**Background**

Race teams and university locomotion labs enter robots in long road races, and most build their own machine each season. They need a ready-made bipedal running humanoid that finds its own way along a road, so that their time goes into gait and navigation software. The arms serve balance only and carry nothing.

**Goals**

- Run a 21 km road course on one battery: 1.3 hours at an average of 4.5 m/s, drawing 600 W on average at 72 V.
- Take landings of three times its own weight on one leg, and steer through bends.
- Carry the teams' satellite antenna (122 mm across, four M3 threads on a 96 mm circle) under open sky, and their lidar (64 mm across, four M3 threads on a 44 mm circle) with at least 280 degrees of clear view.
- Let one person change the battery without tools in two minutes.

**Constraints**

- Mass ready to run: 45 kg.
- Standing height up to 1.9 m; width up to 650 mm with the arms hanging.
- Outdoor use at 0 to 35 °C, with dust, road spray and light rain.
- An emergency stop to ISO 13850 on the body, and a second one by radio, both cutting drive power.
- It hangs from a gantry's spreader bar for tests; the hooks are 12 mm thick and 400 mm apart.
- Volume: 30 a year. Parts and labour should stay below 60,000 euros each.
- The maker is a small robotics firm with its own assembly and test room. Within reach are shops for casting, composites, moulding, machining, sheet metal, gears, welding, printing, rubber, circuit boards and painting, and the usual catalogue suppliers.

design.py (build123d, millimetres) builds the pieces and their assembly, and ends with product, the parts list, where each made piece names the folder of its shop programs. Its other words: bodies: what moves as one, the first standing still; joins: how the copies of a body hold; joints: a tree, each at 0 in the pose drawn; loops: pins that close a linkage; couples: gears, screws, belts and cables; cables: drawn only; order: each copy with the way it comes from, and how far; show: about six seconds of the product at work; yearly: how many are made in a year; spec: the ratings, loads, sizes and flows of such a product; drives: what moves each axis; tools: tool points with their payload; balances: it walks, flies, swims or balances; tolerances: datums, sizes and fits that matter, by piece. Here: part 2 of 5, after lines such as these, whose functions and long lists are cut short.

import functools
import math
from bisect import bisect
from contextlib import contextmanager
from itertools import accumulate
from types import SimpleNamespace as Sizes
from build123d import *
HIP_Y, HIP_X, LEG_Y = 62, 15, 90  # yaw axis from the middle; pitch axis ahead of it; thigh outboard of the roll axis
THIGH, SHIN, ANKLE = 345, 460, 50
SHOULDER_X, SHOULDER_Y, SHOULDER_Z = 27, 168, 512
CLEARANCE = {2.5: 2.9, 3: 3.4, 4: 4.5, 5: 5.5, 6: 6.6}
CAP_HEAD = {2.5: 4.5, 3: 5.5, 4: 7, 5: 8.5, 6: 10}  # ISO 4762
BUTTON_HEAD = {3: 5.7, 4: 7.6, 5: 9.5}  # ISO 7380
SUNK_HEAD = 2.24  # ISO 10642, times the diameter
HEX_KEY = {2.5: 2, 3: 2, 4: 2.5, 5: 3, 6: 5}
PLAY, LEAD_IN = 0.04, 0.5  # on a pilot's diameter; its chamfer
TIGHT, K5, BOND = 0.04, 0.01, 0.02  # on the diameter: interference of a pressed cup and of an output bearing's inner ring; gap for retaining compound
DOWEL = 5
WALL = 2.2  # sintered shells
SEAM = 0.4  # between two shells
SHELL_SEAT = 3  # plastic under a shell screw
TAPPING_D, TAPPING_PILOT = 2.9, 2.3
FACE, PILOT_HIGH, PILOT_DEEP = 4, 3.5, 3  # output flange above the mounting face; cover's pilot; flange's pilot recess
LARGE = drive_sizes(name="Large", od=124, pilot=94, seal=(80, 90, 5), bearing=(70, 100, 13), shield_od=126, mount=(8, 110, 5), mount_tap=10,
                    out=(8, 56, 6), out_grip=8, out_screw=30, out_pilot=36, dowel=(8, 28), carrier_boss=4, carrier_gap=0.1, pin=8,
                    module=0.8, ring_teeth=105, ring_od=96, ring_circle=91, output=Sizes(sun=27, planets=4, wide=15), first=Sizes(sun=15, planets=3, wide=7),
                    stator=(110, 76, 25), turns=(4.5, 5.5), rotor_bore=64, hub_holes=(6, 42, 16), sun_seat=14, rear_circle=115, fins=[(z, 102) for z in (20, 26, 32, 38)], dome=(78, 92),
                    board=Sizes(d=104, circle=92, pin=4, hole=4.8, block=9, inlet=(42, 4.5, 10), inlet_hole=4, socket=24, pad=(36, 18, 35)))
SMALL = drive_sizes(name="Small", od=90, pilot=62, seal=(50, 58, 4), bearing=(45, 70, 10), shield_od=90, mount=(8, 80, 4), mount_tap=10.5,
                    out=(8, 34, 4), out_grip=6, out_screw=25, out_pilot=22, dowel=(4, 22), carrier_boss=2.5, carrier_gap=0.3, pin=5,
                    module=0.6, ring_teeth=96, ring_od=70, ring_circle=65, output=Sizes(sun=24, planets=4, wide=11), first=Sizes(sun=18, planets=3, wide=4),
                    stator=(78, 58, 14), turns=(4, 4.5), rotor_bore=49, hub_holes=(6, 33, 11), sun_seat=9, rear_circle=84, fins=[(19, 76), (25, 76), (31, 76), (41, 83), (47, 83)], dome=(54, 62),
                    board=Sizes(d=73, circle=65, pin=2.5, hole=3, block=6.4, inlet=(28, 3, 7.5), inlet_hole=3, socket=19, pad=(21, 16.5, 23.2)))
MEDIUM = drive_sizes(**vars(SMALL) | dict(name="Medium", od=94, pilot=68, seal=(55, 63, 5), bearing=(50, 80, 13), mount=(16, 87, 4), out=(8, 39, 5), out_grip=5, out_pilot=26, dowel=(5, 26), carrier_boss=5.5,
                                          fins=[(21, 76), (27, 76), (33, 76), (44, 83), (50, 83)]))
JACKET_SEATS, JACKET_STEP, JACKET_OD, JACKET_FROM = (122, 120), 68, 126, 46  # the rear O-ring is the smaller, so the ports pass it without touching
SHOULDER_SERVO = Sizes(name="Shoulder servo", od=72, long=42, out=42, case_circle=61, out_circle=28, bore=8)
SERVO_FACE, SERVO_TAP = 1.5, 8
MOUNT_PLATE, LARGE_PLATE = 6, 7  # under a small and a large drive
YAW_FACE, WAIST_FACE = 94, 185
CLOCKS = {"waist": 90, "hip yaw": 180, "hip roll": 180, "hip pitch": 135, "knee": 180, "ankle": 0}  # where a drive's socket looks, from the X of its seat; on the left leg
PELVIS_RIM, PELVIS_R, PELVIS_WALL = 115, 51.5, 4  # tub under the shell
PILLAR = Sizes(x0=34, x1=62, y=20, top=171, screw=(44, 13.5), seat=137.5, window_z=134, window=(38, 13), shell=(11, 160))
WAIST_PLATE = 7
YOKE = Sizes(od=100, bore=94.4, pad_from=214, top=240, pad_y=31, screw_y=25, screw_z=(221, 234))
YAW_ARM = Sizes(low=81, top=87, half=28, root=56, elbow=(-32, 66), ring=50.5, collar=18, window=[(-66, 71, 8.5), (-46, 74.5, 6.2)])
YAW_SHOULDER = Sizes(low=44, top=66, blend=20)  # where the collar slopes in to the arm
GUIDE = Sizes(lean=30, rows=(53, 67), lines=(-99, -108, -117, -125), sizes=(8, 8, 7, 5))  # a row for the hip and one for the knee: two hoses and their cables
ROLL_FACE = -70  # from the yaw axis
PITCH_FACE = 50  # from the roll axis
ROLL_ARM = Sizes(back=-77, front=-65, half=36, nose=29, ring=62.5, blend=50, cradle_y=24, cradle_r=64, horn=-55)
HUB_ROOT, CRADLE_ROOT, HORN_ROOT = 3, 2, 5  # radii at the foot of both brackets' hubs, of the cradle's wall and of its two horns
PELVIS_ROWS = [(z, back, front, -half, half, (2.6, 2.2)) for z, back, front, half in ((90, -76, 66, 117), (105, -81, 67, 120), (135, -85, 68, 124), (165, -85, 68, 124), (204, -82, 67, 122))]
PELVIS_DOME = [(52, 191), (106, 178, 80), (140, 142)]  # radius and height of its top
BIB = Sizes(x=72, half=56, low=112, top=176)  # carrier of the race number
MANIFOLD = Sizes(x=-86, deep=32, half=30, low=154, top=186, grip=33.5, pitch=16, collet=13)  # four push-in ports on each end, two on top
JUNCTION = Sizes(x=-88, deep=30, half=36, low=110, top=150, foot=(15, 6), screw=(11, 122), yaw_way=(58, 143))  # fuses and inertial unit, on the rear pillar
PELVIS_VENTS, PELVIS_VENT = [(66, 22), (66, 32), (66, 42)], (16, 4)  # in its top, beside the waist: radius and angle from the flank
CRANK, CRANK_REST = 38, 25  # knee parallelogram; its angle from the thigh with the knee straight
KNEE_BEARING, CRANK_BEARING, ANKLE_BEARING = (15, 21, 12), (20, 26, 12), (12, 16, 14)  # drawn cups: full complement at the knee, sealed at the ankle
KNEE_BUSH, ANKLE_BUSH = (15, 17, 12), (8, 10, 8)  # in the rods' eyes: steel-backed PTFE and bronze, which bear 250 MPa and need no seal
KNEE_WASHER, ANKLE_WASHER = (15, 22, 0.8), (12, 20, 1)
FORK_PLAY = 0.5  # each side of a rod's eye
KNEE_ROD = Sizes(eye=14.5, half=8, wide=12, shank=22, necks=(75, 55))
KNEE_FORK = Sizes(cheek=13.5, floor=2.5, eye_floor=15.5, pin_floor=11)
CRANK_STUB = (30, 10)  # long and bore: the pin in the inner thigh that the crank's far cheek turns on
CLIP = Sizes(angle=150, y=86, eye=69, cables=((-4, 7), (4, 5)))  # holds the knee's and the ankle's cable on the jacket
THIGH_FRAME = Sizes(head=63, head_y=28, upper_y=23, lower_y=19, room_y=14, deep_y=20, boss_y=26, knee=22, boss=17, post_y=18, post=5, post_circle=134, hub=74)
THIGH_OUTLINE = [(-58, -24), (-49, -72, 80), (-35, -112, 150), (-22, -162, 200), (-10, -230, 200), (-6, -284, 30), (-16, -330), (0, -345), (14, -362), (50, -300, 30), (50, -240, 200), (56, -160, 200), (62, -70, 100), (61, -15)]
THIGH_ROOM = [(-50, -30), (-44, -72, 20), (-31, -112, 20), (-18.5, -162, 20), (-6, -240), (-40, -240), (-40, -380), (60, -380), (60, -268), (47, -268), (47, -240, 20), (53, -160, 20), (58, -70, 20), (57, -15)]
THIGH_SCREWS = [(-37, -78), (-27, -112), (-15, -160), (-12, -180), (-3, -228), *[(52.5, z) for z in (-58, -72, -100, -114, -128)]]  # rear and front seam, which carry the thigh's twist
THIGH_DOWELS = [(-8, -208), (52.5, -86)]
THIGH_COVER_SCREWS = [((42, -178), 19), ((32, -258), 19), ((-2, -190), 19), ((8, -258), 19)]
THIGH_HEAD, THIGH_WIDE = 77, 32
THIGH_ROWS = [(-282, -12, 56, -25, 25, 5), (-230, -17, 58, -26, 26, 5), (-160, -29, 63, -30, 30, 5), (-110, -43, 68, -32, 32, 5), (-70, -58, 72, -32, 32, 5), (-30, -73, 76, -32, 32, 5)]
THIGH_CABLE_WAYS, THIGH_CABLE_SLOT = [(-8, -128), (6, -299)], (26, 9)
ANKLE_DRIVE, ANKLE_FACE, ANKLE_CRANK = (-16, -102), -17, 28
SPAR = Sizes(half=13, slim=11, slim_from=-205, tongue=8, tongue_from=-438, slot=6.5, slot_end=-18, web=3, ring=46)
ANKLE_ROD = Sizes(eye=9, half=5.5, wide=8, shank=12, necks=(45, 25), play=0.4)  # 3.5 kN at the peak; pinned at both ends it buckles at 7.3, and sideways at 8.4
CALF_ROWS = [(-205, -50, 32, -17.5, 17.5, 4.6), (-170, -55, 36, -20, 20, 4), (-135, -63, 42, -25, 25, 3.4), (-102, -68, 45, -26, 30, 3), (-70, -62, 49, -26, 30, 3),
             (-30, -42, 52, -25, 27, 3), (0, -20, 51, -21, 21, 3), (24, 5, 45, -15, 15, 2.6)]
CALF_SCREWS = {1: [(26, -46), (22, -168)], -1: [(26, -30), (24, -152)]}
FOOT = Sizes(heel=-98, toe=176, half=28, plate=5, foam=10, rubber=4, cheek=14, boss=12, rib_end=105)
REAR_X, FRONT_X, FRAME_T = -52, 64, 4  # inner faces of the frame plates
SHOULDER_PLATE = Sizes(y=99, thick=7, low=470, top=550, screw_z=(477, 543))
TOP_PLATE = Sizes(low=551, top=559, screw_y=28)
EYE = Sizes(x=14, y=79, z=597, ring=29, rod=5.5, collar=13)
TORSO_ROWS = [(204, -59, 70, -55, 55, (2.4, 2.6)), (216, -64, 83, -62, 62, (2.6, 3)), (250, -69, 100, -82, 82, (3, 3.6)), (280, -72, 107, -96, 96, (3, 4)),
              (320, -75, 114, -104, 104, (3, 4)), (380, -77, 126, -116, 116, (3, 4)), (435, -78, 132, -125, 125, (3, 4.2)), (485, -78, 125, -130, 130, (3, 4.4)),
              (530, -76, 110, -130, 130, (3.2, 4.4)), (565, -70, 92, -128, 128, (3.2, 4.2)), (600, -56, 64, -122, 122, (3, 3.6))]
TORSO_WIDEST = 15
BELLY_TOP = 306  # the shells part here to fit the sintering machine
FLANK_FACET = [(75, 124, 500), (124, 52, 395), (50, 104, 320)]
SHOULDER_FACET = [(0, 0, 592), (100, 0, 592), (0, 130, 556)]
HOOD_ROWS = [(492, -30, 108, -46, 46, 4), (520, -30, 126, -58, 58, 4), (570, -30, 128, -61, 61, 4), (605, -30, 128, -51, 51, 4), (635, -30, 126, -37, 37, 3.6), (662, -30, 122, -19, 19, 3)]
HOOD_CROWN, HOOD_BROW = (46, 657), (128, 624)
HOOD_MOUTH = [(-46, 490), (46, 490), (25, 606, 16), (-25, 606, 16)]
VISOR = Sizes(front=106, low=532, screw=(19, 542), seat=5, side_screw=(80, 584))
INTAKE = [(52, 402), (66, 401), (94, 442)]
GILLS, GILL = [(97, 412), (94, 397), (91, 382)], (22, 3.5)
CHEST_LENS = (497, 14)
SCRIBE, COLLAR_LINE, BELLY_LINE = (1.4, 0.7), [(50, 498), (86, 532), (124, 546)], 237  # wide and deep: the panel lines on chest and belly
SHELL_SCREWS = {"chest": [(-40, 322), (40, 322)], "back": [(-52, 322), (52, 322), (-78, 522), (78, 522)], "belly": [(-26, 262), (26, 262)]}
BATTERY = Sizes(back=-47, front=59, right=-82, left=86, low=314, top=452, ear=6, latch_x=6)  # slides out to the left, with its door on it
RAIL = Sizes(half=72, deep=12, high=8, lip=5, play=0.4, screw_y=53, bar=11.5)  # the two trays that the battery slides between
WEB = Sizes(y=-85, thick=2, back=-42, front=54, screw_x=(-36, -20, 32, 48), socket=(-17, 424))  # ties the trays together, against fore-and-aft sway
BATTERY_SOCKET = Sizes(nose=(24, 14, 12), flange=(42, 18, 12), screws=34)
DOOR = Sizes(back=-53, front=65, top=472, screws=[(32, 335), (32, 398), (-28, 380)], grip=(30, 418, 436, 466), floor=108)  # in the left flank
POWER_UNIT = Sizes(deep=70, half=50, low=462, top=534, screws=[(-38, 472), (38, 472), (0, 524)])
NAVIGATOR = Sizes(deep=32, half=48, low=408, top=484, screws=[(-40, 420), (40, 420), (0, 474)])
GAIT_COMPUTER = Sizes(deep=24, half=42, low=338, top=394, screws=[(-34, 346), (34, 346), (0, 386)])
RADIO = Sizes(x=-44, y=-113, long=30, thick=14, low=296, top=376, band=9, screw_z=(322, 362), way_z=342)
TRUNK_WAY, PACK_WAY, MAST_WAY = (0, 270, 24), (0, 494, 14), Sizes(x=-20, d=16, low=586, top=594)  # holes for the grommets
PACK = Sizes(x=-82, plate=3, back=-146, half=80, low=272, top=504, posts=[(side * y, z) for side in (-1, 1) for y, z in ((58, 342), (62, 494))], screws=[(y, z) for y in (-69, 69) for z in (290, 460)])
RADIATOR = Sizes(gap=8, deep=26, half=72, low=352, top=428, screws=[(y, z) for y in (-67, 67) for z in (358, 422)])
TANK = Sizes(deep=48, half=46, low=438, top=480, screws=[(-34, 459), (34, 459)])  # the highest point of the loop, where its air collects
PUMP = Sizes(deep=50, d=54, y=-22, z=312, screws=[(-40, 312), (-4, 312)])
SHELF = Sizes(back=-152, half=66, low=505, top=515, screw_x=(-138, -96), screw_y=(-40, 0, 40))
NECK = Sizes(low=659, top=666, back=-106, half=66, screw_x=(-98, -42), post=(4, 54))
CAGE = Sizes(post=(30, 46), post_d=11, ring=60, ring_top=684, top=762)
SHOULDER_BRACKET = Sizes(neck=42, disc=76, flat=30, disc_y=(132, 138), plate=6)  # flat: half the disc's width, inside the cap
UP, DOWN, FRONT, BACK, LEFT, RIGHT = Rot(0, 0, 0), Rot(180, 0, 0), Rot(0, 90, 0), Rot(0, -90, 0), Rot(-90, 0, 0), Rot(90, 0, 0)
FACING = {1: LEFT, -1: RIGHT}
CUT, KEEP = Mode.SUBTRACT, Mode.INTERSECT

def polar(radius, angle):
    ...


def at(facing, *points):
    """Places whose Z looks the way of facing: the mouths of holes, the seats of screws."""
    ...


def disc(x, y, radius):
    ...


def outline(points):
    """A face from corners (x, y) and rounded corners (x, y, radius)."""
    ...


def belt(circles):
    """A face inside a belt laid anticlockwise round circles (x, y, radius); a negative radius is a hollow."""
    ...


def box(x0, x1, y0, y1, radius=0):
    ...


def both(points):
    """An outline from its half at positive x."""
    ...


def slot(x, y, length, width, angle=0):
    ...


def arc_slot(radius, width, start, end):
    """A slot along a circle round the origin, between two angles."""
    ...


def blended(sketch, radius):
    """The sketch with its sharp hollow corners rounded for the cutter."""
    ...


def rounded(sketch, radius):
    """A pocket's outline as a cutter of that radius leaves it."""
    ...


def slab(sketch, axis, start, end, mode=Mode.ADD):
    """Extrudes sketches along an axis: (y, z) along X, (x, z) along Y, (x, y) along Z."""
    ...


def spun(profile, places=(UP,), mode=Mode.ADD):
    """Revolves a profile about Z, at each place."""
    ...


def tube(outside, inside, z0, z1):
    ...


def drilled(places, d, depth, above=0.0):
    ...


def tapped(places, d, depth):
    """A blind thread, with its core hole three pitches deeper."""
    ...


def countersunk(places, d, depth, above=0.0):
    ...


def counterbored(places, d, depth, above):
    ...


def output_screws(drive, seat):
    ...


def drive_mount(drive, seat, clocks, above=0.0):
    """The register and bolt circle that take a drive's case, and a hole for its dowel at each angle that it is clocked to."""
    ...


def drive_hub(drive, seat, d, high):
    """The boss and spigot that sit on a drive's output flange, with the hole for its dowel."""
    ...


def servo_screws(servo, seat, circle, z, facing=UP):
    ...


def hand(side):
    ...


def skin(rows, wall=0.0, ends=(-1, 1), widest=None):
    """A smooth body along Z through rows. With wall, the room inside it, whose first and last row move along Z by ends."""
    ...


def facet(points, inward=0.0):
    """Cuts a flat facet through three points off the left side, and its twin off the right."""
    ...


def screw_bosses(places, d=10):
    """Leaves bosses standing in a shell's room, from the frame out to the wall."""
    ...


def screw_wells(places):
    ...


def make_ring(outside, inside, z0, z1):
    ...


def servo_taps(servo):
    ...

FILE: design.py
def make_servo_case(servo):
    with BuildPart() as part:
        seam = -servo.long + 10
        spun([(servo.bore, -12), (servo.out + 0.2, -12), (servo.out + 0.2, 0), (servo.od, 0, 1), (servo.od, seam + 1), (servo.od - 1.5, seam), (servo.od, seam - 1), (servo.od, -servo.long, 1.5), (servo.bore, -servo.long)])
        drilled(servo_taps(servo), 4, SERVO_TAP)
    return part.part


def make_servo_output(servo):
    with BuildPart() as part:
        spun([(servo.bore, -11.9), (servo.out, -11.9), (servo.out, SERVO_FACE, LEAD_IN), (servo.bore, SERVO_FACE)])
        drilled(servo_screws(servo, UP, "out_circle", SERVO_FACE), 4, SERVO_TAP)
    return part.part


def make_screw(standard, d, length):
    shank = [(0, -length), (d, -length, 0.12 * d)]
    if standard == "ISO4762":
        head, top = [(d, 0), (CAP_HEAD[d], 0), (CAP_HEAD[d], d, 0.1 * d)], d
    elif standard == "ISO7380":
        head, top = [(d, 0), (BUTTON_HEAD[d], 0), (BUTTON_HEAD[d], 0.1 * d), (1.55 * d, 0.38 * d), (0.9 * d, 0.55 * d)], 0.55 * d
    elif standard == "ISO4026":
        head, top = [(d, 0)], 0
    elif standard == "ISO10642":
        head, top = [(d, -0.62 * d), (SUNK_HEAD * d, 0)], 0
    else:
        shank, head, top = [(0, -length), (0.6, -length), (d, -length + 0.8 * d)], [(d, 0), (5.5, 0), (5.5, 1.4), (3.6, 2.4)], 2.4
    with BuildPart() as part:
        spun([*shank, *head, (0, top)])
        slab(outline([polar((d / 2 if standard == "ISO4026" else HEX_KEY.get(d, 2)) / 1.73, 60 * k) for k in range(6)]), "Z", top, top - 0.4 * d, CUT)
    return part.part


def make_pin(d, length):
    with BuildPart() as part:
        spun([(0, 0), (d, 0, LEAD_IN), (d, length, LEAD_IN), (0, length)])
    return part.part


def make_bearing_pin(d, length):
    return make_pin(d - BOND, length)


def make_thrust_washer(size):
    return make_ring(size[1], size[0] + 0.1, 0, size[2])


def make_closed_needle_bearing():
    bore, od, wide = KNEE_BEARING[0] + PLAY - BOND, KNEE_BEARING[1] + TIGHT, KNEE_BEARING[2]
    with BuildPart() as part:
        spun([(bore, 0), (od, 0), (od, wide, LEAD_IN), (0, wide), (0, wide - 0.6), (bore, wide - 0.6)])
    return part.part


def make_sleeve(size):
    """A drawn cup or a bush."""
    return make_ring(size[1] + TIGHT, size[0] + PLAY - BOND, -size[2] / 2, size[2] / 2)


def make_crank_stub():
    (long, bore), d, seat = CRANK_STUB, CRANK_BEARING[0], CRANK_STUB[0] - CRANK_BEARING[2] - 1
    with BuildPart() as part:
        spun([(bore, 0), (d + 0.03, 0, LEAD_IN), (d + 0.03, seat), (d - BOND, seat), (d - BOND, long, 1), (bore, long)])
    return part.part


# ================================================================ pelvis and hips
def yaw_seat(side):
    return Pos(0, side * HIP_Y, YAW_FACE) * DOWN


WAIST_SEAT = Pos(0, 0, WAIST_FACE) * DOWN
YAW_HUB = Pos(0, 0, YAW_FACE) * Rot(0, 0, 180) * DOWN  # its dowel stands in front, away from the arm's root
ROLL_SEAT = Pos(ROLL_FACE, 0, 0) * FRONT
PILLAR_SCREWS = at(DOWN, *[(i * PILLAR.screw[0], j * PILLAR.screw[1], PILLAR.seat) for i in (-1, 1) for j in (-1, 1)])
PILLAR_DOWELS = [(-55, 0), (55, 0)]


def pillar_taps(way, out=0.0):
    return at(FRONT if way > 0 else BACK, *[(way * (PILLAR.x1 + out), side * PILLAR.shell[0], PILLAR.shell[1]) for side in (-1, 1)])


def junction_screws(out=0.0):
    return at(BACK, *[(-PILLAR.x1 - out, side * JUNCTION.screw[0], JUNCTION.screw[1]) for side in (-1, 1)])


def make_pelvis():
    """A tub for the two yaw drives, with two pillars that carry the waist."""
    inner = PELVIS_R - PELVIS_WALL
    with BuildPart() as part:
        slab(belt([(0, -HIP_Y, PELVIS_R), (PILLAR.x1 - 8, -14, 8), (PILLAR.x1 - 8, 14, 8), (0, HIP_Y, PELVIS_R), (8 - PILLAR.x1, 14, 8), (8 - PILLAR.x1, -14, 8)]), "Z", YAW_FACE - MOUNT_PLATE, PELVIS_RIM)
        for way in (-1, 1):
            slab(box(*sorted((way * PILLAR.x0, way * PILLAR.x1)), -PILLAR.y, PILLAR.y, 8), "Z", PELVIS_RIM, PILLAR.top)
            pocket = [(0, way * HIP_Y, inner), (-way * 45, way * 30, 9), (-way * 14, way * 23, 9), (way * 14, way * 23, 9), (way * 45, way * 30, 9)]
            slab(belt(pocket), "Z", YAW_FACE, PELVIS_RIM, CUT)
            drive_mount(MEDIUM, yaw_seat(way), [CLOCKS["hip yaw"]])
            tapped(pillar_taps(way), 3, 8)
            slab(slot(0, PILLAR.window_z, *PILLAR.window, 90), "X", way * PILLAR.x0, way * PILLAR.x1, CUT)
        slab(box(-PILLAR.x0 + 3, PILLAR.x0 - 3, -9, 9, 8.5), "Z", YAW_FACE, PELVIS_RIM, CUT)
        counterbored(PILLAR_SCREWS, 5, 40, 50)
        drilled(at(UP, *[(x, y, PILLAR.top) for x, y in PILLAR_DOWELS]), DOWEL, 6)
        tapped(junction_screws(), 3, 8)
    return part.part


def make_waist_plate():
    top = PILLAR.top + WAIST_PLATE
    with BuildPart() as part:
        slab(belt([(54, -12, 8), (54, 12, 8), (0, 0, 29), (-54, 12, 8), (-54, -12, 8), (0, 0.01, 29)]), "Z", PILLAR.top, top)
        drive_hub(MEDIUM, WAIST_SEAT, MEDIUM.seal[0], WAIST_FACE - FACE - top)
        counterbored(output_screws(MEDIUM, WAIST_SEAT), 5, 6, 5)
        drilled(at(UP, *[(p.position.X, p.position.Y, top) for p in PILLAR_SCREWS]), 5, WAIST_PLATE)
        drilled(at(UP, *[(x, y, top) for x, y in PILLAR_DOWELS]), DOWEL + 0.1, WAIST_PLATE)
    return part.part


def yoke_taps(way, out=0.0):
    x = FRONT_X + out if way > 0 else REAR_X - out
    return at(FRONT if way > 0 else BACK, *[(x, y, z) for y in (-YOKE.screw_y, YOKE.screw_y) for z in YOKE.screw_z])


def make_waist_yoke():
    """The black waist: a cup round the waist drive, with pads for the two frame plates."""
    with BuildPart() as part:
        slab(disc(0, 0, YOKE.od / 2), "Z", WAIST_FACE - MOUNT_PLATE, YOKE.pad_from)
        slab(blended(disc(0, 0, YOKE.od / 2) + box(REAR_X, FRONT_X, -YOKE.pad_y, YOKE.pad_y, 2), 9), "Z", YOKE.pad_from, YOKE.top)
        spun([(0, WAIST_FACE), (YOKE.bore, WAIST_FACE), (YOKE.bore, YOKE.top - LEAD_IN), (YOKE.bore + 2 * LEAD_IN, YOKE.top), (0, YOKE.top)], mode=CUT)
        drive_mount(MEDIUM, WAIST_SEAT, [CLOCKS["waist"]])
        for way in (-1, 1):
            tapped(yoke_taps(way), 4, 7)
    return part.part


def make_yaw_bracket():
    """Hangs on the yaw drive and reaches back and down to a collar round the roll drive. It carries the hip's whole torque."""
    a, wall, back = YAW_ARM, ROLL_FACE + MOUNT_PLATE, ROLL_FACE - YAW_ARM.collar
    bore, s, toe = MEDIUM.od + 0.4, YAW_SHOULDER, MEDIUM.seal[0] / 2 + HUB_ROOT
    with BuildPart() as part:
        slab(outline([(a.half, a.top), (ROLL_FACE, a.top, 14), (back, a.elbow[1], 14), (back, -a.ring), (wall, -a.ring), (wall, a.root, 8.5), (*a.elbow, 40), (-5, a.low, 12), (a.half, a.low)]), "Y", -a.ring, a.ring)
        slab(disc(0, 0, a.ring) + both([(a.ring, 0), (a.ring, s.low, s.blend), (a.half, s.top, s.blend), (a.half, a.top)]), "X", back, a.half, KEEP)
        revolve(Plane.XZ * (box(0, toe, a.top, a.top + HUB_ROOT) - disc(toe, a.top + HUB_ROOT, HUB_ROOT)), Axis.Z)
        slab(box(wall, a.ring, -a.ring, a.ring) - box(wall, 0, -a.half, a.half) - disc(0, 0, a.half), "Z", 0, YAW_FACE, CUT)  # the narrow arm clears the thigh
        slab(belt(a.window), "Y", -a.ring, a.ring, CUT)
        spun([(0, 0), (bore, 0), (bore, LEAD_IN - a.collar), (bore + 2 * LEAD_IN, -a.collar), (0, -a.collar)], [ROLL_SEAT], CUT)
        drive_hub(MEDIUM, YAW_HUB, MEDIUM.seal[0], YAW_FACE - FACE - a.top)
        counterbored(output_screws(MEDIUM, YAW_HUB), 5, 6, 20)
        drive_mount(MEDIUM, ROLL_SEAT, [CLOCKS["hip roll"]])
    return part.part


def make_hose_guide():
    """Stands on the roll drum, along Z. The knee's lines snap into its top, and the hip's are pushed into its slot from behind."""
    front, back, drum = GUIDE.lines[0] + 7, GUIDE.lines[-1] - 6, SMALL.od / 2
    with BuildPart() as part:
        slab(box(back, front, drum - 3, GUIDE.rows[1] + 3, 1), "Y", -4, 4)
        slab(disc(0, 0, drum + 2.5) & box(-12, 12, 0, 60), "X", back, front)
        slab(disc(0, 0, drum), "X", back, front, CUT)
        slab([disc(x, GUIDE.rows[1], d / 2) for x, d in zip(GUIDE.lines, GUIDE.sizes)], "Y", -4, 4, CUT)
        slab(box(back - 1, GUIDE.lines[0] + 4, GUIDE.rows[0] - 4, GUIDE.rows[0] + 4, 3.9), "Y", -4, 4, CUT)
    return part.part


PITCH_SEAT = Pos(0, PITCH_FACE, 0) * LEFT


def make_roll_bracket():
    """Turns on the roll drive and cradles the hip pitch drive. Turned over, it serves the right leg."""
    a, outer, seat = ROLL_ARM, PITCH_FACE + LARGE_PLATE, Pos(-HIP_X, 0, 0) * ROLL_SEAT
    with BuildPart() as part:
        slab(blended(disc(0, 0, a.ring) + box(a.back, 0, -a.half, a.half), a.blend), "Y", a.cradle_y, outer)
        slab(outline([(a.horn, 0), (a.horn, PITCH_FACE, HORN_ROOT), (a.cradle_r, PITCH_FACE), (a.cradle_r, 0)]), "Z", -a.cradle_r, a.cradle_r, CUT)
        revolve(outline([(0, 0), (a.cradle_r, 0), (a.cradle_r, PITCH_FACE, CRADLE_ROOT), (0, PITCH_FACE)]), Axis.Y, mode=CUT)
        slab(belt([(0, 0, a.nose), (a.cradle_y, 9 - a.half, 9), (a.cradle_y, a.half - 9, 9)]), "X", a.back - HUB_ROOT, a.front)
        revolve(box(a.back - 3 * HUB_ROOT, a.back, MEDIUM.seal[0] / 2, a.ring, HUB_ROOT), Axis.X, mode=CUT)
        drive_hub(MEDIUM, seat, MEDIUM.seal[0], a.back - seat.position.X - FACE)
        counterbored(output_screws(MEDIUM, seat), 5, 6, 12)
        drive_mount(LARGE, PITCH_SEAT, [side * CLOCKS["hip pitch"] for side in (-1, 1)])
    return part.part


def pelvis_shell_screws():
    return pillar_taps(1, SHELL_SEAT)


def pelvis_body(wall):
    top = [(r, z - 1.2 * wall, *round_) for r, z, *round_ in PELVIS_DOME]
    with BuildPart(mode=Mode.PRIVATE) as part:
        add(skin(PELVIS_ROWS, wall, (-1, 0), widest=-4))
        revolve(Plane.XZ * outline([(0, 220), (0, top[0][1]), *top, (top[-1][0], 220)]), Axis.Z, mode=CUT)
    return part.part


def junction_foot(play=0.0):
    (half, high), z = JUNCTION.foot, JUNCTION.screw[1]
    return box(-half - play, half + play, z - high - play, z + high + play, 3)


@functools.cache
def pelvis_skin():
    with BuildPart() as part:
        add(pelvis_body(0))
        slab(outline([(40, -BIB.half), (BIB.x - 9, -BIB.half, 4), (BIB.x, -30, 60), (BIB.x, 30, 60), (BIB.x - 9, BIB.half, 4), (40, BIB.half)]), "Z", BIB.low, BIB.top)
        slab(box(-24, 24, MANIFOLD.low - 1, MANIFOLD.low + 14, 3), "X", MANIFOLD.x, -60)
        with BuildPart(mode=CUT):
            add(pelvis_body(WALL))
            screw_bosses([*pelvis_shell_screws(), *pillar_taps(-1, SHELL_SEAT)], 9)
        slab(disc(0, 0, YOKE.od / 2 + 1.5), "Z", YOKE.pad_from - 40, YOKE.pad_from, CUT)
        screw_wells(pelvis_shell_screws())
        drilled(pillar_taps(-1, 30), CLEARANCE[3], 31)
        slab(junction_foot(0.5), "X", -95, -60, CUT)
        for side in (-1, 1):
            slab(slot(side * JUNCTION.yaw_way[0], JUNCTION.yaw_way[1], 24, 9), "X", -95, -55, CUT)
            slab([slot(*polar(radius, side * (90 - angle)), *PELVIS_VENT, side * (90 - angle)) for radius, angle in PELVIS_VENTS], "Z", PILLAR.top + 6, YOKE.pad_from, CUT)
    return part.part


def make_pelvis_shell(way):
    with BuildPart() as part:
        add(pelvis_skin())
        split(bisect_by=Plane.YZ.offset(way * SEAM / 2), keep=Keep.TOP if way > 0 else Keep.BOTTOM)
    return part.part


# ================================================================ thigh
HIP_SEAT = Pos(0, PITCH_FACE - LEG_Y, 0) * LEFT
KNEE_SEAT = Pos(0, THIGH_FRAME.head_y, 0) * RIGHT
KNEE_LEVER = polar(CRANK, 90 - CRANK_REST)
KNEE_SLOT = [THIGH_FRAME.head_y + way * (KNEE_ROD.wide / 2 + FORK_PLAY) for way in (-1, 1)]
KNEE_CRANK_FACE = KNEE_SLOT[1] + KNEE_FORK.cheek
THIGH_POSTS = [polar(THIGH_FRAME.post_circle / 2, angle) for angle in (45, 135)]


def thigh_screws(side=1):
    return at(FACING[side], *[(x, side * 12, z) for x, z in THIGH_POSTS + THIGH_SCREWS])


def thigh_cover_screws(side):
    return at(FACING[side], *[(x, side * (y + SHELL_SEAT), z) for (x, z), y in THIGH_COVER_SCREWS])


def thigh_half(way):
    """What the inner (-1) and outer (1) frame share: a stepped tray that ends in one prong of the knee fork."""
    f = THIGH_FRAME
    shape = blended(outline(THIGH_OUTLINE) + disc(0, -THIGH, f.knee) + disc(0, 0, f.head), 9)
    bosses = [disc(x, z, 5.5) for x, z in THIGH_SCREWS + THIGH_DOWELS]
    slab(shape, "Y", 0, way * f.lower_y)
    slab(shape & box(-70, 70, -165, 70), "Y", 0, way * f.upper_y)
    slab(blended(disc(0, 0, f.head) + box(-30, 40, -88, 0, 12), 9), "Y", 0, way * f.head_y)
    slab(disc(0, -THIGH, f.boss), "Y", 0, way * f.boss_y)
    slab(rounded(outline(THIGH_ROOM) - bosses, 4.5), "Y", 0, way * f.room_y, CUT)
    slab(disc(0, 0, f.head - 1.5) + box(-70, 70, -12, 70), "Y", 0, way * (f.head_y - LARGE_PLATE), CUT)
    slab([disc(x, z, f.post) for x, z in THIGH_POSTS], "Y", 0, way * f.post_y)
    slab([blended(disc(0, 0, f.head) + disc(*THIGH_POSTS[0], f.post) + disc(*THIGH_POSTS[1], f.post), 4.5)], "Y", way * f.post_y, way * (f.head_y - 5))
    slab(outline([(-38, -30, 8), (-25, -98, 8), (-9, -154, 8), (46, -154, 8), (44, -30, 8)]), "Y", 0, way * f.deep_y, CUT)
    slab(disc(0, 0, f.head - 1.5), "Y", way * f.post_y, way * (f.head_y - LARGE_PLATE), CUT)
    slab(slot(*THIGH_CABLE_WAYS[way < 0], *THIGH_CABLE_SLOT, 90), "Y", 0, way * f.head_y, CUT)
    drilled(at(FACING[way], (0, way * f.boss_y, -THIGH)), KNEE_BEARING[1], f.boss_y)
    drilled(at(FACING[-way], *[(x, 0, z) for x, z in THIGH_DOWELS]), DOWEL + 0.1 * (way > 0), 7)
    drilled([p * Pos(0, 0, -SHELL_SEAT) for p in thigh_cover_screws(way)], 3, f.lower_y - f.room_y)


def make_inner_thigh(side):
    with BuildPart() as part:
        thigh_half(-1)
        drive_hub(LARGE, HIP_SEAT, THIGH_FRAME.hub, LEG_Y - PITCH_FACE - FACE - THIGH_FRAME.head_y)
        counterbored(output_screws(LARGE, HIP_SEAT), 6, 9, 8)
        drilled([HIP_SEAT], CRANK_BEARING[0], 0, 25)
        slab([arc_slot(48, 17, start, start + 36) for start in range(-18, 180, 72)], "Y", 0, -THIGH_FRAME.head_y, CUT)
        tapped([p * Pos(0, 0, -12) for p in thigh_screws()], 4, 9)
        hand(side)
    return part.part


def make_outer_thigh(side):
    with BuildPart() as part:
        thigh_half(1)
        drive_mount(LARGE, KNEE_SEAT, [CLOCKS["knee"]])
        counterbored(thigh_screws(), 4, 12, 20)
        hand(side)
    return part.part


def make_knee_crank(side):
    """A fork round the rod's eye, borne on both sides. Drawn on its drive's axis, with the pin along X."""
    (near, far), face = KNEE_SLOT, KNEE_CRANK_FACE
    with BuildPart() as part:
        slab(belt([(0, 0, 35), (CRANK, 0, 14)]), "Z", LARGE_PLATE + 1, face)
        drive_hub(LARGE, UP, 70, LARGE_PLATE + 1 - FACE)
        slab(box(-50, 70, near, far), "Y", -50, KNEE_FORK.floor, CUT)
        slab(box(16, 70, near, far, 6.3), "Y", 0, KNEE_FORK.eye_floor, CUT)
        counterbored(output_screws(LARGE, UP), 6, 9, 40)
        drilled([Pos(0, 0, face)], CRANK_BEARING[1], face + 1)
        drilled([Pos(CRANK, 0, face)], KNEE_BEARING[0], face - KNEE_FORK.pin_floor)
        hand(side)
    return part.part


def make_cable_clip():
    """Sits on a coolant jacket, along X; the cables snap in."""
    drum = JACKET_OD / 2
    with BuildPart() as part:
        slab((disc(0, 0, drum + 2) & box(0, 80, -12, 12)) + box(drum - 2, CLIP.eye + 4, -9.5, 8.5, 2) - disc(0, 0, drum), "Z", -7, 7)
        for y, d in CLIP.cables:
            slab(disc(CLIP.eye, y, d / 2) + box(CLIP.eye, 80, y - 0.4 * d, y + 0.4 * d), "Z", -7, 7, CUT)
    return part.part


def make_thigh_grommet():
    with BuildPart() as part:
        slab(slot(0, 0, *THIGH_CABLE_SLOT, 90) - slot(0, 0, *[size - 3 for size in THIGH_CABLE_SLOT], 90), "Y", -2.5, 2.5)
    return part.part


def make_rod(rod, length, bush):
    """A link with two eyes, along X. Between the necks that enter the forks its shank is wider, against buckling."""
    with BuildPart() as part:
        slab(blended(disc(0, 0, rod.eye) + box(0, length, -rod.half, rod.half) + disc(length, 0, rod.eye), 10), "Z", -rod.wide / 2, rod.wide / 2)
        slab(box(rod.necks[0], length - rod.necks[1], -rod.half, rod.half), "Z", -rod.shank / 2, rod.shank / 2)
        for x in (0, length):
            spun([(0, rod.wide / 2), (bush[1] + 1, rod.wide / 2), (bush[1], rod.wide / 2 - LEAD_IN), (bush[1], -rod.wide / 2), (0, -rod.wide / 2)], [Pos(x, 0, 0)], CUT)
    return part.part


def make_knee_rod():
    return make_rod(KNEE_ROD, THIGH, KNEE_BUSH)


def thigh_rows(wall):
    head, wide = THIGH_HEAD - wall, THIGH_WIDE - wall
    rows = [(z - bool(wall) * (k == 0), x0 + wall, x1 - wall, y0 + wall, y1 - wall, n) for k, (z, x0, x1, y0, y1, n) in enumerate(THIGH_ROWS)]
    for angle, full in ((0, 5), (20, 5), (40, 5.4), (55, 4.4), (67, 3.2), (77, 2.6), (84, 2.6)):
        half, z = polar(head, angle)
        y = wide * (1 - (z / head) ** 5) ** 0.2
        rows.append((z, -half, half, -y, y, full))
    return rows


@functools.cache
def thigh_skin():
    places = thigh_cover_screws(1) + thigh_cover_screws(-1)
    with BuildPart() as part:
        add(skin(thigh_rows(0)))
        with BuildPart(mode=CUT):
            add(skin(thigh_rows(2)))
            screw_bosses(places, 9)
        slab(disc(0, 0, THIGH_FRAME.head + 1), "Y", -50, 50, CUT)
        screw_wells(places)
        slab(slot(THIGH_CABLE_WAYS[0][0], THIGH_CABLE_WAYS[0][1] + 18, 30, 8, 90), "Y", -50, 50, CUT)
    return part.part


def make_thigh_cover(way):
    """Front (1) and rear (-1) half; each serves both legs."""
    seam = way * SEAM / 2
    with BuildPart() as part:
        add(thigh_skin())
        slab(outline([(5 + seam, 100), (5 + seam, 0), (21 + seam, -300), (way * 120, -300), (way * 120, 100)]), "Y", -50, 50, KEEP)
    return part.part


# ================================================================ shin and foot
ANKLE_SEAT = Pos(ANKLE_DRIVE[0], ANKLE_FACE, ANKLE_DRIVE[1]) * LEFT
ANKLE_ROD_LONG = math.dist(ANKLE_DRIVE, (0, -SHIN))


def calf_screws(way, side=1):
    return at(FACING[way * side], *[(x, way * side * (SPAR.half + SHELL_SEAT), z) for x, z in CALF_SCREWS[way]])


def lever_set_screw(side, out):
    return at(FRONT, (KNEE_LEVER[0] + KNEE_BEARING[0] / 2 + out, side * (SPAR.slot + SPAR.half) / 2, KNEE_LEVER[1]))


def ankle_set_screw(out):
    return at(FRONT, (ANKLE_BEARING[0] / 2 + out, 0, -SHIN))


def make_shin(side):
    s, (x, z) = SPAR, ANKLE_DRIVE
    beam = belt([(*KNEE_LEVER, 14), (0, 0, 19), (-8, -52, 12), (x, z, -28), (-4, -150, 12), (-3, -205, 13), (0, -SHIN, 12), (221, -260, -202), (18, -102, 20), (20, -20, 20)])
    with BuildPart() as part:
        slab(beam - disc(-30, 24 - SHIN, 21.5), "Y", -s.half, s.half)  # the hollow clears the heel
        for way in (-1, 1):
            slab(box(-40, 40, -SHIN - 20, s.slim_from), "Y", way * s.slim, way * s.half, CUT)
            slab(box(-40, 40, -SHIN - 20, s.tongue_from), "Y", way * s.tongue, way * s.half, CUT)
            slab(belt([(3, -200, 13), (1, -400, 6)]), "Y", way * s.web, way * s.half, CUT)
        slab([belt([(5, -50, 10), (6, -34, 10)]), belt([(5, -156, 9), (4, -174, 10)])], "Y", 2 * s.web - s.half, s.half, CUT)
        slab(belt([(x, z, s.ring), (-28, -160, -12), (-4, -176, 12), (18, z, 16), (-6, -28, 12), (-32, -45, -12)]), "Y", -s.half, ANKLE_FACE + MOUNT_PLATE)
        slab(disc(x, z, s.ring), "Y", ANKLE_FACE, -s.half)
        drive_mount(SMALL, ANKLE_SEAT, [CLOCKS["ankle"]], 30)
        tapped([p * Pos(0, 0, -SHELL_SEAT) for p in calf_screws(1) + calf_screws(-1)], 3, 6.5)
        slab(disc(x, z, SMALL.pilot / 2), "Y", ANKLE_FACE, s.half, CUT)
        slab(box(-s.slot, s.slot, s.slot_end, 70, s.slot - 0.2), "X", -30, 50, CUT)
        drilled(at(LEFT, (0, s.half, 0), (KNEE_LEVER[0], s.half, KNEE_LEVER[1])), KNEE_BEARING[0], 2 * s.half)
        drilled(lever_set_screw(1, 8), 3, 10)
        drilled(at(LEFT, (0, s.tongue, -SHIN)), ANKLE_BEARING[0], 2 * s.tongue)
        drilled(ankle_set_screw(8), 3, 10)
        hand(side)
    return part.part


ANKLE_FORK = [-ANKLE_FACE + way * (ANKLE_ROD.wide / 2 + ANKLE_ROD.play) for way in (-1, 1)]
ANKLE_CRANK_FACE = ANKLE_FORK[1] + 6.1


def crank_set_screw(out):
    return at(FRONT, (ANKLE_CRANK + ANKLE_BUSH[0] / 2 + out, 0, (ANKLE_FORK[1] + ANKLE_CRANK_FACE) / 2))


def make_ankle_crank():
    """A fork round the rod's eye, with the pin along X."""
    with BuildPart() as part:
        slab(belt([(0, 0, 24), (ANKLE_CRANK, 0, 9)]), "Z", MOUNT_PLATE + 0.5, ANKLE_CRANK_FACE)
        drive_hub(SMALL, UP, 46, MOUNT_PLATE + 0.5 - FACE)
        slab(box(-1, 50, -30, 30), "Z", *ANKLE_FORK, CUT)
        countersunk(output_screws(SMALL, UP), 4, 7, 18)
        drilled([Pos(ANKLE_CRANK, 0, ANKLE_CRANK_FACE)], ANKLE_BUSH[0], ANKLE_CRANK_FACE)
        drilled(crank_set_screw(6), 3, 8)
    return part.part


def make_ankle_rod():
    return make_rod(ANKLE_ROD, ANKLE_ROD_LONG, ANKLE_BUSH)


@functools.cache
def calf_skin():
    places = calf_screws(1) + calf_screws(-1)
    with BuildPart() as part:
        add(skin(CALF_ROWS))
        with BuildPart(mode=CUT):
            add(skin(CALF_ROWS, 2, (-1, -2)))
            screw_bosses(places, 9)
        slab(outline([(44, 40), (27, -27, 26), (-38, -51, 30), (-90, -106), (-90, 40)]), "Y", -50, 50, CUT)  # the thigh swings through here
        slab(disc(*ANKLE_DRIVE, SPAR.ring + 0.6), "Y", -50, -5, CUT)
        screw_wells(places)
    return part.part


def make_calf_cover(way, side):
    """Outer (1) and inner (-1) half; their upper ends make the pointed kneecap."""
    with BuildPart() as part:
        add(calf_skin())
        slab(box(-100, 100, -250, 50), "Y", way * SEAM / 2, way * 60, KEEP)
        hand(side)
    return part.part


def sole(heel, toe):
    return outline([(heel, -FOOT.half + 2, 16), (toe, -FOOT.half, 22), (toe, FOOT.half, 22), (heel, FOOT.half - 2, 16)])


FOOT_PLATE = -ANKLE + FOOT.rubber + FOOT.foam
FOOT_FORK = SPAR.tongue + ANKLE_WASHER[2] + 0.1


def heel_set_screw(out):
    return at(UP, (-ANKLE_CRANK, FOOT.cheek - 4, ANKLE_BUSH[0] / 2 + out))


def make_foot():
    """Each cheek has a boss for one of the ankle's two bearings. 32 apart, they take a 3 g landing on the sole's edge with 3.5 kN each, of the 6 that they bear."""
    top, wide = FOOT_PLATE + FOOT.plate, FOOT_FORK + ANKLE_BEARING[2]
    with BuildPart() as part:
        slab(sole(FOOT.heel, FOOT.toe), "Z", FOOT_PLATE, top)
        rib = belt([(0, 0, FOOT.boss), (-ANKLE_CRANK, 0, 9), (-48, top - 4, 9), (FOOT.rib_end - 9, top - 4, 9), (40, 22, -32)]) & box(-52, FOOT.rib_end - 6, top, 20)
        slab(rib, "Y", -FOOT.cheek, FOOT.cheek)
        slab(disc(0, 0, FOOT.boss - 0.5), "Y", -wide, wide)
        slab(box(-21.5, FOOT.rib_end + 10, -FOOT_FORK, FOOT_FORK, 4.2), "Z", top, 20, CUT)
        slab(box(-70, 0, -ANKLE_ROD.wide / 2 - ANKLE_ROD.play, ANKLE_ROD.wide / 2 + ANKLE_ROD.play), "Z", -14, 20, CUT)
        drilled(at(LEFT, (0, wide, 0)), ANKLE_BEARING[1], 2 * wide)
        drilled(at(LEFT, (-ANKLE_CRANK, FOOT.cheek, 0)), ANKLE_BUSH[0], 2 * FOOT.cheek)
        drilled(heel_set_screw(8), 3, 10)
        drilled(at(LEFT, (-14, FOOT.cheek, top + 4)), 7, 2 * FOOT.cheek)  # drain
    return part.part


def make_midsole():
    with BuildPart() as part:
        slab(sole(FOOT.heel + 3, FOOT.toe - 10), "Z", 0, FOOT.foam)
    return part.part


def make_outsole():
    with BuildPart() as part:
        slab(sole(FOOT.heel + 8, FOOT.toe - 26), "Z", 0, FOOT.rubber)
    return part.part

# ================================================================ torso frame
def on_frame(way, points, out=0.0):
    """Places on the outer face of the front (1) or rear (-1) frame plate."""
    x = FRONT_X + FRAME_T + out if way > 0 else REAR_X - FRAME_T - out
    return at(FRONT if way > 0 else BACK, *[(x, y, z) for y, z in points])


FRAME_SCREWS = [(side * (SHOULDER_PLATE.y + SHOULDER_PLATE.thick / 2), z) for side in (-1, 1) for z in SHOULDER_PLATE.screw_z]
TOP_SCREWS = [(side * TOP_PLATE.screw_y, (TOP_PLATE.low + TOP_PLATE.top) / 2) for side in (-1, 1)]
YOKE_SCREWS = [(side * YOKE.screw_y, z) for side in (-1, 1) for z in YOKE.screw_z]
RAIL_Z = BATTERY.low, BATTERY.top + 2 * RAIL.play
RAIL_SCREWS = [(side * RAIL.screw_y, z + way * RAIL.high / 2) for side in (-1, 1) for z, way in zip(RAIL_Z, (-1, 1))]
WEB_SCREWS = [(x, z) for x in WEB.screw_x for _, z in RAIL_SCREWS[:2]]
VISOR_SCREWS = [(side * VISOR.screw[0], VISOR.screw[1]) for side in (-1, 1)]


def frame_holes(way):
    """Clearance holes by screw size, and threads by size."""
    if way > 0:
        return {3: FRAME_SCREWS + TOP_SCREWS, 4: YOKE_SCREWS + RAIL_SCREWS + NAVIGATOR.screws + GAIT_COMPUTER.screws}, {3: SHELL_SCREWS["chest"] + SHELL_SCREWS["belly"] + VISOR_SCREWS}
    return {3: FRAME_SCREWS + TOP_SCREWS, 4: YOKE_SCREWS + RAIL_SCREWS + POWER_UNIT.screws}, {3: SHELL_SCREWS["back"] + SHELL_SCREWS["belly"], 4: PACK.posts}


def make_frame_plate(way):
    """Drawn flat: X across the robot, Y up."""
    clear, threads = frame_holes(way)
    with BuildPart() as part:
        slab(both([(YOKE.pad_y, YOKE.pad_from, 4), (YOKE.pad_y + 2, 246, 20), (58, 292, 30), (74, 380, 60), (76, 450, 20), (107, 468, 4), (107, 549, 4), (48, 549, 6), (38, 560, 4)]), "Z", 0, FRAME_T)
        if way > 0:
            windows = [box(-28, 28, 274, 330, 10), box(-24, 24, 338, 378, 8), box(-30, 30, 396, 466, 8), box(-88, 88, 488, 532, 10)]
            windows += [box(*sorted((side * 42, side * 60)), 358, 408, 8) for side in (-1, 1)]
        else:
            windows = [box(-34, 34, 290, 332, 10), box(-50, 50, 346, 446, 10), box(-50, 50, 482, 514, 8), disc(*TRUNK_WAY[:2], TRUNK_WAY[2] / 2)]
            windows += [box(*sorted((side * 72, side * 95)), 478, 512, 8) for side in (-1, 1)]
        slab(windows, "Z", 0, FRAME_T, CUT)
        for size, points in clear.items():
            drilled(at(UP, *[(y, z, FRAME_T) for y, z in points]), CLEARANCE[size], FRAME_T)
        for size, points in threads.items():
            drilled(at(UP, *[(y, z, FRAME_T) for y, z in points]), size, FRAME_T)
    return part.part


def make_shoulder_plate(side):
    p, seat = SHOULDER_PLATE, Pos(SHOULDER_X, SHOULDER_PLATE.y, SHOULDER_Z) * LEFT
    with BuildPart() as part:
        slab(box(REAR_X, FRONT_X, p.low, p.top), "Y", p.y, p.y + p.thick)
        slab([disc(SHOULDER_X, SHOULDER_Z, SHOULDER_SERVO.out / 2 + 1), box(-38, -14, p.low + 14, p.top - 14, 7)], "Y", p.y, p.y + p.thick, CUT)
        countersunk(servo_screws(SHOULDER_SERVO, seat, "case_circle", p.thick), 4, p.thick)
        for way in (-1, 1):
            tapped(on_frame(way, FRAME_SCREWS[2:], -FRAME_T), 3, 7)
        hand(side)
    return part.part


def make_top_plate():
    with BuildPart() as part:
        half = [(REAR_X, 36), (-22, 36, 12), (-6, EYE.y + 9, 8), (28, EYE.y + 9, 8), (40, 36, 12), (FRONT_X, 36)]
        slab(outline([*[(x, -y, *r) for x, y, *r in half], *reversed(half)]), "Z", TOP_PLATE.low, TOP_PLATE.top)
        slab(box(-34, 46, -22, 22, 10), "Z", TOP_PLATE.low, TOP_PLATE.top, CUT)
        for way in (-1, 1):
            tapped(on_frame(way, TOP_SCREWS, -FRAME_T), 3, 7)
            drilled([Pos(EYE.x, way * EYE.y, TOP_PLATE.top)], 6, 8)
            drilled([Pos(NECK.post[0], way * NECK.post[1], TOP_PLATE.top)], 4, 8)
    return part.part


def make_unit(unit):
    """A bought case that is screwed to a plate, drawn along X from the plate."""
    with BuildPart() as part:
        slab(box(-unit.half, unit.half, unit.low, unit.top, 5), "X", 0, unit.deep)
        drilled(unit_taps(unit), 4, 9)
    return part.part


def make_battery_tray():
    """Drawn with the battery on top; turned over, it is the upper one. Its diagonal takes the side web's pull to the two frame plates."""
    r, x0, x1 = RAIL, REAR_X + RAIL.deep, FRONT_X - RAIL.deep
    y0, y1, z = WEB.y + r.bar, r.half - r.bar, -r.high / 2
    with BuildPart() as part:
        slab(outline([(REAR_X, -r.half, 2), (WEB.back, WEB.y, 2), (WEB.front, WEB.y, 2), (FRONT_X, -r.half, 2), (FRONT_X, r.half, 2), (REAR_X, r.half, 2)]), "Z", 0, -r.high)
        slab([box(REAR_X, BATTERY.back - r.play, 2 - r.half, r.half - 2), box(BATTERY.front + r.play, FRONT_X, 2 - r.half, r.half - 2)], "Z", 0, r.lip)
        slab([outline([(x0, y0, 5), (x1 - 3, y0, 5), (x0, y1 - 5, 5)]), outline([(x1, y0 + 5, 5), (x1, y1, 5), (x0 + 3, y1, 5)])], "Z", 0, -r.high, CUT)
        for x, facing in ((REAR_X, BACK), (FRONT_X, FRONT)):
            tapped(at(facing, *[(x, side * r.screw_y, z) for side in (-1, 1)]), 4, 7.5)
        tapped(at(RIGHT, *[(x, WEB.y, z) for x in WEB.screw_x]), 4, 7.5)
        tapped(at(LEFT, (BATTERY.latch_x, r.half, z)), 4, 7.5)
    return part.part


def battery_socket_screws():
    x, z = WEB.socket
    return at(LEFT, *[(x + side * BATTERY_SOCKET.screws / 2, WEB.y, z) for side in (-1, 1)])


def battery_nose(play=0.0):
    return slot(*WEB.socket, *[size + 2 * play for size in BATTERY_SOCKET.nose[:2]])


def make_side_web():
    """Drawn flat: X forward, Y up."""
    w, low, top = WEB, RAIL_Z[0] - RAIL.high, RAIL_Z[1] + RAIL.high
    with BuildPart() as part:
        slab(box(w.back, w.front, low, top, 3), "Z", 0, w.thick)
        slab([battery_nose(0.3), disc(6, 358, 34), disc(30, 420, 14)], "Z", 0, w.thick, CUT)
        drilled(at(UP, *[(x, z, w.thick) for x, z in WEB_SCREWS]), CLEARANCE[4], w.thick)
        drilled(at(UP, *[(p.position.X, p.position.Z, w.thick) for p in battery_socket_screws()]), CLEARANCE[3], w.thick)
    return part.part


def make_battery_socket():
    face, (wide, high, thick) = WEB.y - WEB.thick, BATTERY_SOCKET.flange
    with BuildPart() as part:
        slab(slot(*WEB.socket, wide, high), "Y", face, face - thick)
        slab(battery_nose(), "Y", face, face + BATTERY_SOCKET.nose[2])
        drilled([p * Pos(0, 0, -WEB.thick) for p in battery_socket_screws()], 3, 7)
    return part.part


def battery_latch(y):
    return Pos(BATTERY.latch_x, y, RAIL_Z[1] + RAIL.high / 2) * LEFT


def door_screws(out=SHELL_SEAT):
    return at(LEFT, *[(x, BATTERY.left + out, z) for x, z in DOOR.screws])


def make_battery():
    b, ear = BATTERY, battery_latch(RAIL.half + BATTERY.ear)
    with BuildPart() as part:
        slab(box(b.back, b.front, b.low, b.top, 2), "Y", b.right, b.left)
        slab(box(b.latch_x - 12, b.latch_x + 12, b.top - 8, ear.position.Z + 6, 3), "Y", RAIL.half, RAIL.half + b.ear)
        slab(battery_nose(0.2), "Y", b.right, b.right + BATTERY_SOCKET.nose[2] - 4, CUT)
        drilled([ear], CLEARANCE[4], b.ear)
        drilled(door_screws(0), 3, 7)
    return part.part


THUMB_SCREW = DOOR.floor - RAIL.half + 6


def make_thumb_screw():
    with BuildPart() as part:
        spun([(0, -THUMB_SCREW), (4, -THUMB_SCREW, LEAD_IN), (4, 0), (8, 0), (8, 6), (16, 6, LEAD_IN), (16, 11, LEAD_IN), (0, 11)])
    return part.part


def unit_taps(unit):
    return at(BACK, *[(0, y, z) for y, z in unit.screws])


# ================================================================ torso shells
def shell_screws(way, name):
    return on_frame(way, SHELL_SCREWS[name], SHELL_SEAT)


def radio_screws():
    return at(LEFT, *[(RADIO.x, RADIO.y + 14, z) for z in RADIO.screw_z])


def hood_screws():
    """Square to the leaning flanks of the hood's mouth."""
    (y0, z0), (y1, z1, _), (x, z) = *HOOD_MOUTH[1:3], VISOR.side_screw
    lean = (y0 - y1) / (z1 - z0)
    return [Pos(x, side * (y0 - lean * (z - z0)), z) * Rot(side * math.degrees(math.atan(lean)), 0, 0) * FACING[side] * Pos(0, 0, SHELL_SEAT) for side in (-1, 1)]


@functools.cache
def torso_body(wall):
    with BuildPart() as part:
        add(skin(TORSO_ROWS, wall, (WALL, 0), TORSO_WIDEST))
        facet(FLANK_FACET, wall)
        facet(SHOULDER_FACET, wall)
    return part.part


@functools.cache
def hood_body(wall):
    (x0, z0), (x1, z1) = HOOD_CROWN, HOOD_BROW
    with BuildPart() as part:
        add(skin(HOOD_ROWS, wall, (0, 0), 40))
        front = x1 + 4 if not wall else VISOR.front
        brow = z0 + (z1 - z0) * (front - x0) / (x1 - x0)
        slab(outline([(SHOULDER_X - 5 - wall, 480), (front, 480), (front, brow - wall), (x0, z0 - wall, 20), (SHOULDER_X - 5 - wall, z0 - 4 - wall)]), "Y", -80, 80, KEEP)
    return part.part


def torso_share(way, low, high):
    slab(box(-200, 200, low, high), "X", SHOULDER_X + way * SEAM / 2, way * 200, KEEP)


def hollow_torso(places):
    with BuildPart() as room:
        add(torso_body(WALL))
        screw_bosses(places)
    add(room.part, mode=CUT)
    screw_wells(places)


def scribe(sketch):
    """Sinks a panel line, seen from the front, into the torso's skin."""
    with BuildPart(mode=CUT):
        slab(sketch, "X", SHOULDER_X + 10, 140)
        add(torso_body(SCRIBE[1]), mode=CUT)


def door_outline(inset):
    return outline([(DOOR.back + inset, BELLY_TOP + 2 * inset), (DOOR.front - inset, BELLY_TOP + 2 * inset), (DOOR.front - inset, DOOR.top - inset, 4), (DOOR.back + inset, DOOR.top - inset, 4)])


def make_battery_door():
    """It stays on the battery. The fingers hook behind the lower edge of its pocket, in which the thumb screw stands."""
    (half, low, lip, top), x, latch = DOOR.grip, BATTERY.latch_x, battery_latch(DOOR.floor)
    pocket = lambda wall: box(x - half - wall, x + half + wall, low - wall, top + wall, 8 + wall)
    with BuildPart() as part:
        add(torso_body(0))
        with BuildPart(mode=CUT):
            add(torso_body(WALL))
            screw_bosses(door_screws())
            slab(pocket(WALL), "Y", DOOR.floor - WALL, 140, CUT)
            spun(tube(9, 0, RAIL.half + BATTERY.ear - DOOR.floor, 0), [latch], CUT)
        screw_wells(door_screws())
        with BuildPart(mode=CUT):
            add(torso_body(WALL))
            slab(pocket(0), "Y", DOOR.floor, 140, KEEP)
            slab(box(x - half + 1, x + half - 1, lip, top - 1, 7), "Y", DOOR.floor, 140)
        drilled([latch], CLEARANCE[4], DOOR.floor - RAIL.half)
        slab(door_outline(SEAM), "Y", 60, 140, KEEP)
    return part.part


def make_chest_shell():
    with BuildPart() as part:
        add(torso_body(0))
        scribe([outline([(side * y, z + dz) for dz, points in ((0, COLLAR_LINE), (SCRIBE[0], COLLAR_LINE[::-1])) for y, z in points]) for side in (-1, 1)])
        with BuildPart():
            add(hood_body(0))
            slab(outline(HOOD_MOUTH), "X", FRONT_X, 140, CUT)
        with BuildPart(mode=CUT):
            add(hood_body(WALL))
            slab(box(-80, 80, 480, 560), "X", 0, 140, CUT)
            screw_bosses([p * Pos(0, 0, -1) for p in hood_screws()], 9)
        hollow_torso(shell_screws(1, "chest"))
        slab(outline(HOOD_MOUTH) & box(-60, 60, VISOR.low - 0.5, 620), "X", FRONT_X, 140, CUT)
        screw_wells(hood_screws())
        for side in (-1, 1):
            slab([outline([(side * y, z) for y, z in INTAKE]), *[slot(side * y, z, *GILL, 90 - side * 40) for y, z in GILLS]], "X", 50, 140, CUT)
        slab(disc(0, CHEST_LENS[0], CHEST_LENS[1] / 2 + 0.15), "X", 100, 140, CUT)
        slab(disc(SHOULDER_X, SHOULDER_Z, SHOULDER_BRACKET.neck / 2 + 2), "Y", -140, 140, CUT)
        slab(door_outline(0), "Y", 60, 140, CUT)
        torso_share(1, BELLY_TOP + SEAM, 700)
    return part.part


def make_back_shell():
    with BuildPart() as part:
        add(torso_body(0))
        slab([disc(RADIO.x, z, 6) for z in RADIO.screw_z], "Y", RADIO.y, -80)
        with BuildPart(mode=CUT):
            add(torso_body(WALL))
            screw_bosses(shell_screws(-1, "back"))
            slab([disc(RADIO.x, z, 5) for z in RADIO.screw_z], "Y", RADIO.y, radio_screws()[0].position.Y, CUT)
        slab(disc(MAST_WAY.x, 0, MAST_WAY.d / 2 + 4), "Z", MAST_WAY.low, MAST_WAY.top)  # a collar, which keeps the rain from the grommet
        screw_wells(shell_screws(-1, "back"))
        counterbored(radio_screws(), 3, 15, 22)
        slab(disc(RADIO.x, RADIO.way_z, 4), "Y", RADIO.y, -70, CUT)
        drilled(on_frame(-1, PACK.posts), 10, 0, 40)
        drilled(on_frame(-1, [PACK_WAY[:2]]), PACK_WAY[2], 0, 40)
        slab([disc(x, side * y, r) for side in (-1, 1) for x, y, r in ((EYE.x, EYE.y, EYE.collar / 2 + 1), (*NECK.post, CAGE.post_d / 2 + 1))] + [disc(MAST_WAY.x, 0, MAST_WAY.d / 2)], "Z", TOP_PLATE.low, 620, CUT)
        slab(disc(SHOULDER_X, SHOULDER_Z, SHOULDER_BRACKET.neck / 2 + 2), "Y", -140, 140, CUT)
        slab([slot(0, RADIATOR.low + 14 + 8 * k, 96, 4.5) for k in range(7)], "X", -90, REAR_X - FRAME_T, CUT)  # the fans draw air through the torso
        slab(door_outline(0), "Y", 60, 140, CUT)
        torso_share(-1, BELLY_TOP + SEAM, 700)
    return part.part


def make_belly_shell(way):
    with BuildPart() as part:
        add(torso_body(0))
        if way > 0:
            scribe(box(-100, 100, BELLY_LINE, BELLY_LINE + SCRIBE[0]))
        hollow_torso(shell_screws(way, "belly"))
        slab(disc(0, 0, YOKE.od / 2 + 1) + box(0, SHOULDER_X + 1, -YOKE.od / 2 - 1, YOKE.od / 2 + 1), "Z", 190, YOKE.pad_from + 12, CUT)
        if way < 0:
            drilled(on_frame(-1, [TRUNK_WAY[:2]]), TRUNK_WAY[2], 0, 40)
        torso_share(way, 190, BELLY_TOP)
    return part.part


def make_visor():
    """The black face under the hood, with the camera behind its window."""
    x = FRONT_X + FRAME_T
    with BuildPart() as part:
        slab(both([(37.5, VISOR.low), (24.5, 605.4, 16)]), "X", x, VISOR.front)
        spun(tube(9, 0, -SHELL_SEAT - 2, -SHELL_SEAT), hood_screws())
        slab(box(-15.4, 15.4, 561.6, 592.4), "X", x, VISOR.front - 3, CUT)
        slab([box(-11, 11, 536, 557, 3)], "X", x, VISOR.front - 3, CUT)
        slab(disc(0, 577, 9), "X", x, VISOR.front, CUT)
        slab([disc(y, z, 3.5) for y, z in TOP_SCREWS], "X", x, x + 2.5, CUT)
        counterbored(on_frame(1, VISOR_SCREWS, VISOR.seat), 3, VISOR.seat, 40)
        drilled([p * Pos(0, 0, -SHELL_SEAT) for p in hood_screws()], TAPPING_PILOT, 9)
    return part.part


def make_camera():
    with BuildPart() as part:
        slab(box(-15, 15, -15, 15, 2), "X", -22, 0)
        slab(disc(0, 0, 8.5), "X", 0, 5)
    return part.part


def make_radio():
    with BuildPart() as part:
        slab(box(RADIO.x - RADIO.long / 2, RADIO.x + RADIO.long / 2, RADIO.low, RADIO.top, 7), "Y", RADIO.y - RADIO.thick, RADIO.y)
        for z in (RADIO.low + RADIO.band, RADIO.top - RADIO.band):  # the seams of its end caps
            body = lambda inset: box(RADIO.x - RADIO.long / 2 + inset, RADIO.x + RADIO.long / 2 - inset, RADIO.y - RADIO.thick + inset, RADIO.y - inset)
            slab(body(-1) - body(1), "Z", z - 0.6, z + 0.6, CUT)
        drilled([p * Pos(0, 0, -14) for p in radio_screws()], 3, 8)
    return part.part


def make_lifting_eye():
    high = EYE.z - TOP_PLATE.top
    with BuildPart() as part:
        spun([(0, -8), (6, -8), (6, 0), (EYE.collar, 0), (EYE.collar, high - EYE.ring / 2 + 3, 2), (0, high - EYE.ring / 2 + 3)])
        with Locations(Pos(0, 0, high) * FRONT):
            Torus((EYE.ring - EYE.rod) / 2, EYE.rod / 2)
    return part.part


def make_grommet(hole, plate, bore):
    with BuildPart() as part:
        spun([(bore, 1.5), (hole + 3, 1.5, LEAD_IN), (hole + 3, 0), (hole + TIGHT, 0), (hole + TIGHT, -plate, 0.3), (bore, -plate)])
    return part.part


def make_standoff(d, length):
    """A round spacer with an M4 stud below and an M4 thread above."""
    with BuildPart() as part:
        spun([(0, -FRAME_T - 2), (4, -FRAME_T - 2), (4, 0), (d, 0), (d, length), (4, length), (4, length - 10), (0, length - 10)])
    return part.part


# ================================================================ backpack and head
PACK_BACK = PACK.x - PACK.plate


def on_pack(points):
    return at(FRONT, *[(PACK.x, y, z) for y, z in points])


SHELF_SCREWS = [(y, (SHELF.low + SHELF.top) / 2) for y in SHELF.screw_y]


def make_pack_plate():
    """Drawn flat: X across the robot, Y up."""
    with BuildPart() as part:
        slab(both([(PACK.half - 3, PACK.low + 3, 10), (PACK.half - 3, PACK.top - 2, 4), (SHELF.half - 2, SHELF.top + 2, 4)]), "Z", 0, PACK.plate)
        windows = [box(-58, 58, RADIATOR.low + 8, RADIATOR.top - 8, 6), box(-24, 24, TANK.low, TANK.top - 2, 6), box(8, 56, PACK.low + 14, RADIATOR.low - 20, 6)]
        slab([*windows, disc(*PACK_WAY[:2], PACK_WAY[2] / 2)], "Z", 0, PACK.plate, CUT)
        drilled(at(UP, *[(y, z, PACK.plate) for y, z in PACK.posts + RADIATOR.screws + TANK.screws + PUMP.screws + SHELF_SCREWS]), CLEARANCE[4], PACK.plate)
        drilled(at(UP, *[(y, z, PACK.plate) for y, z in PACK.screws]), 3, PACK.plate)
    return part.part


def pack_cover_screws():
    return at(BACK, *[(PACK_BACK - 5, y, z) for y, z in PACK.screws])
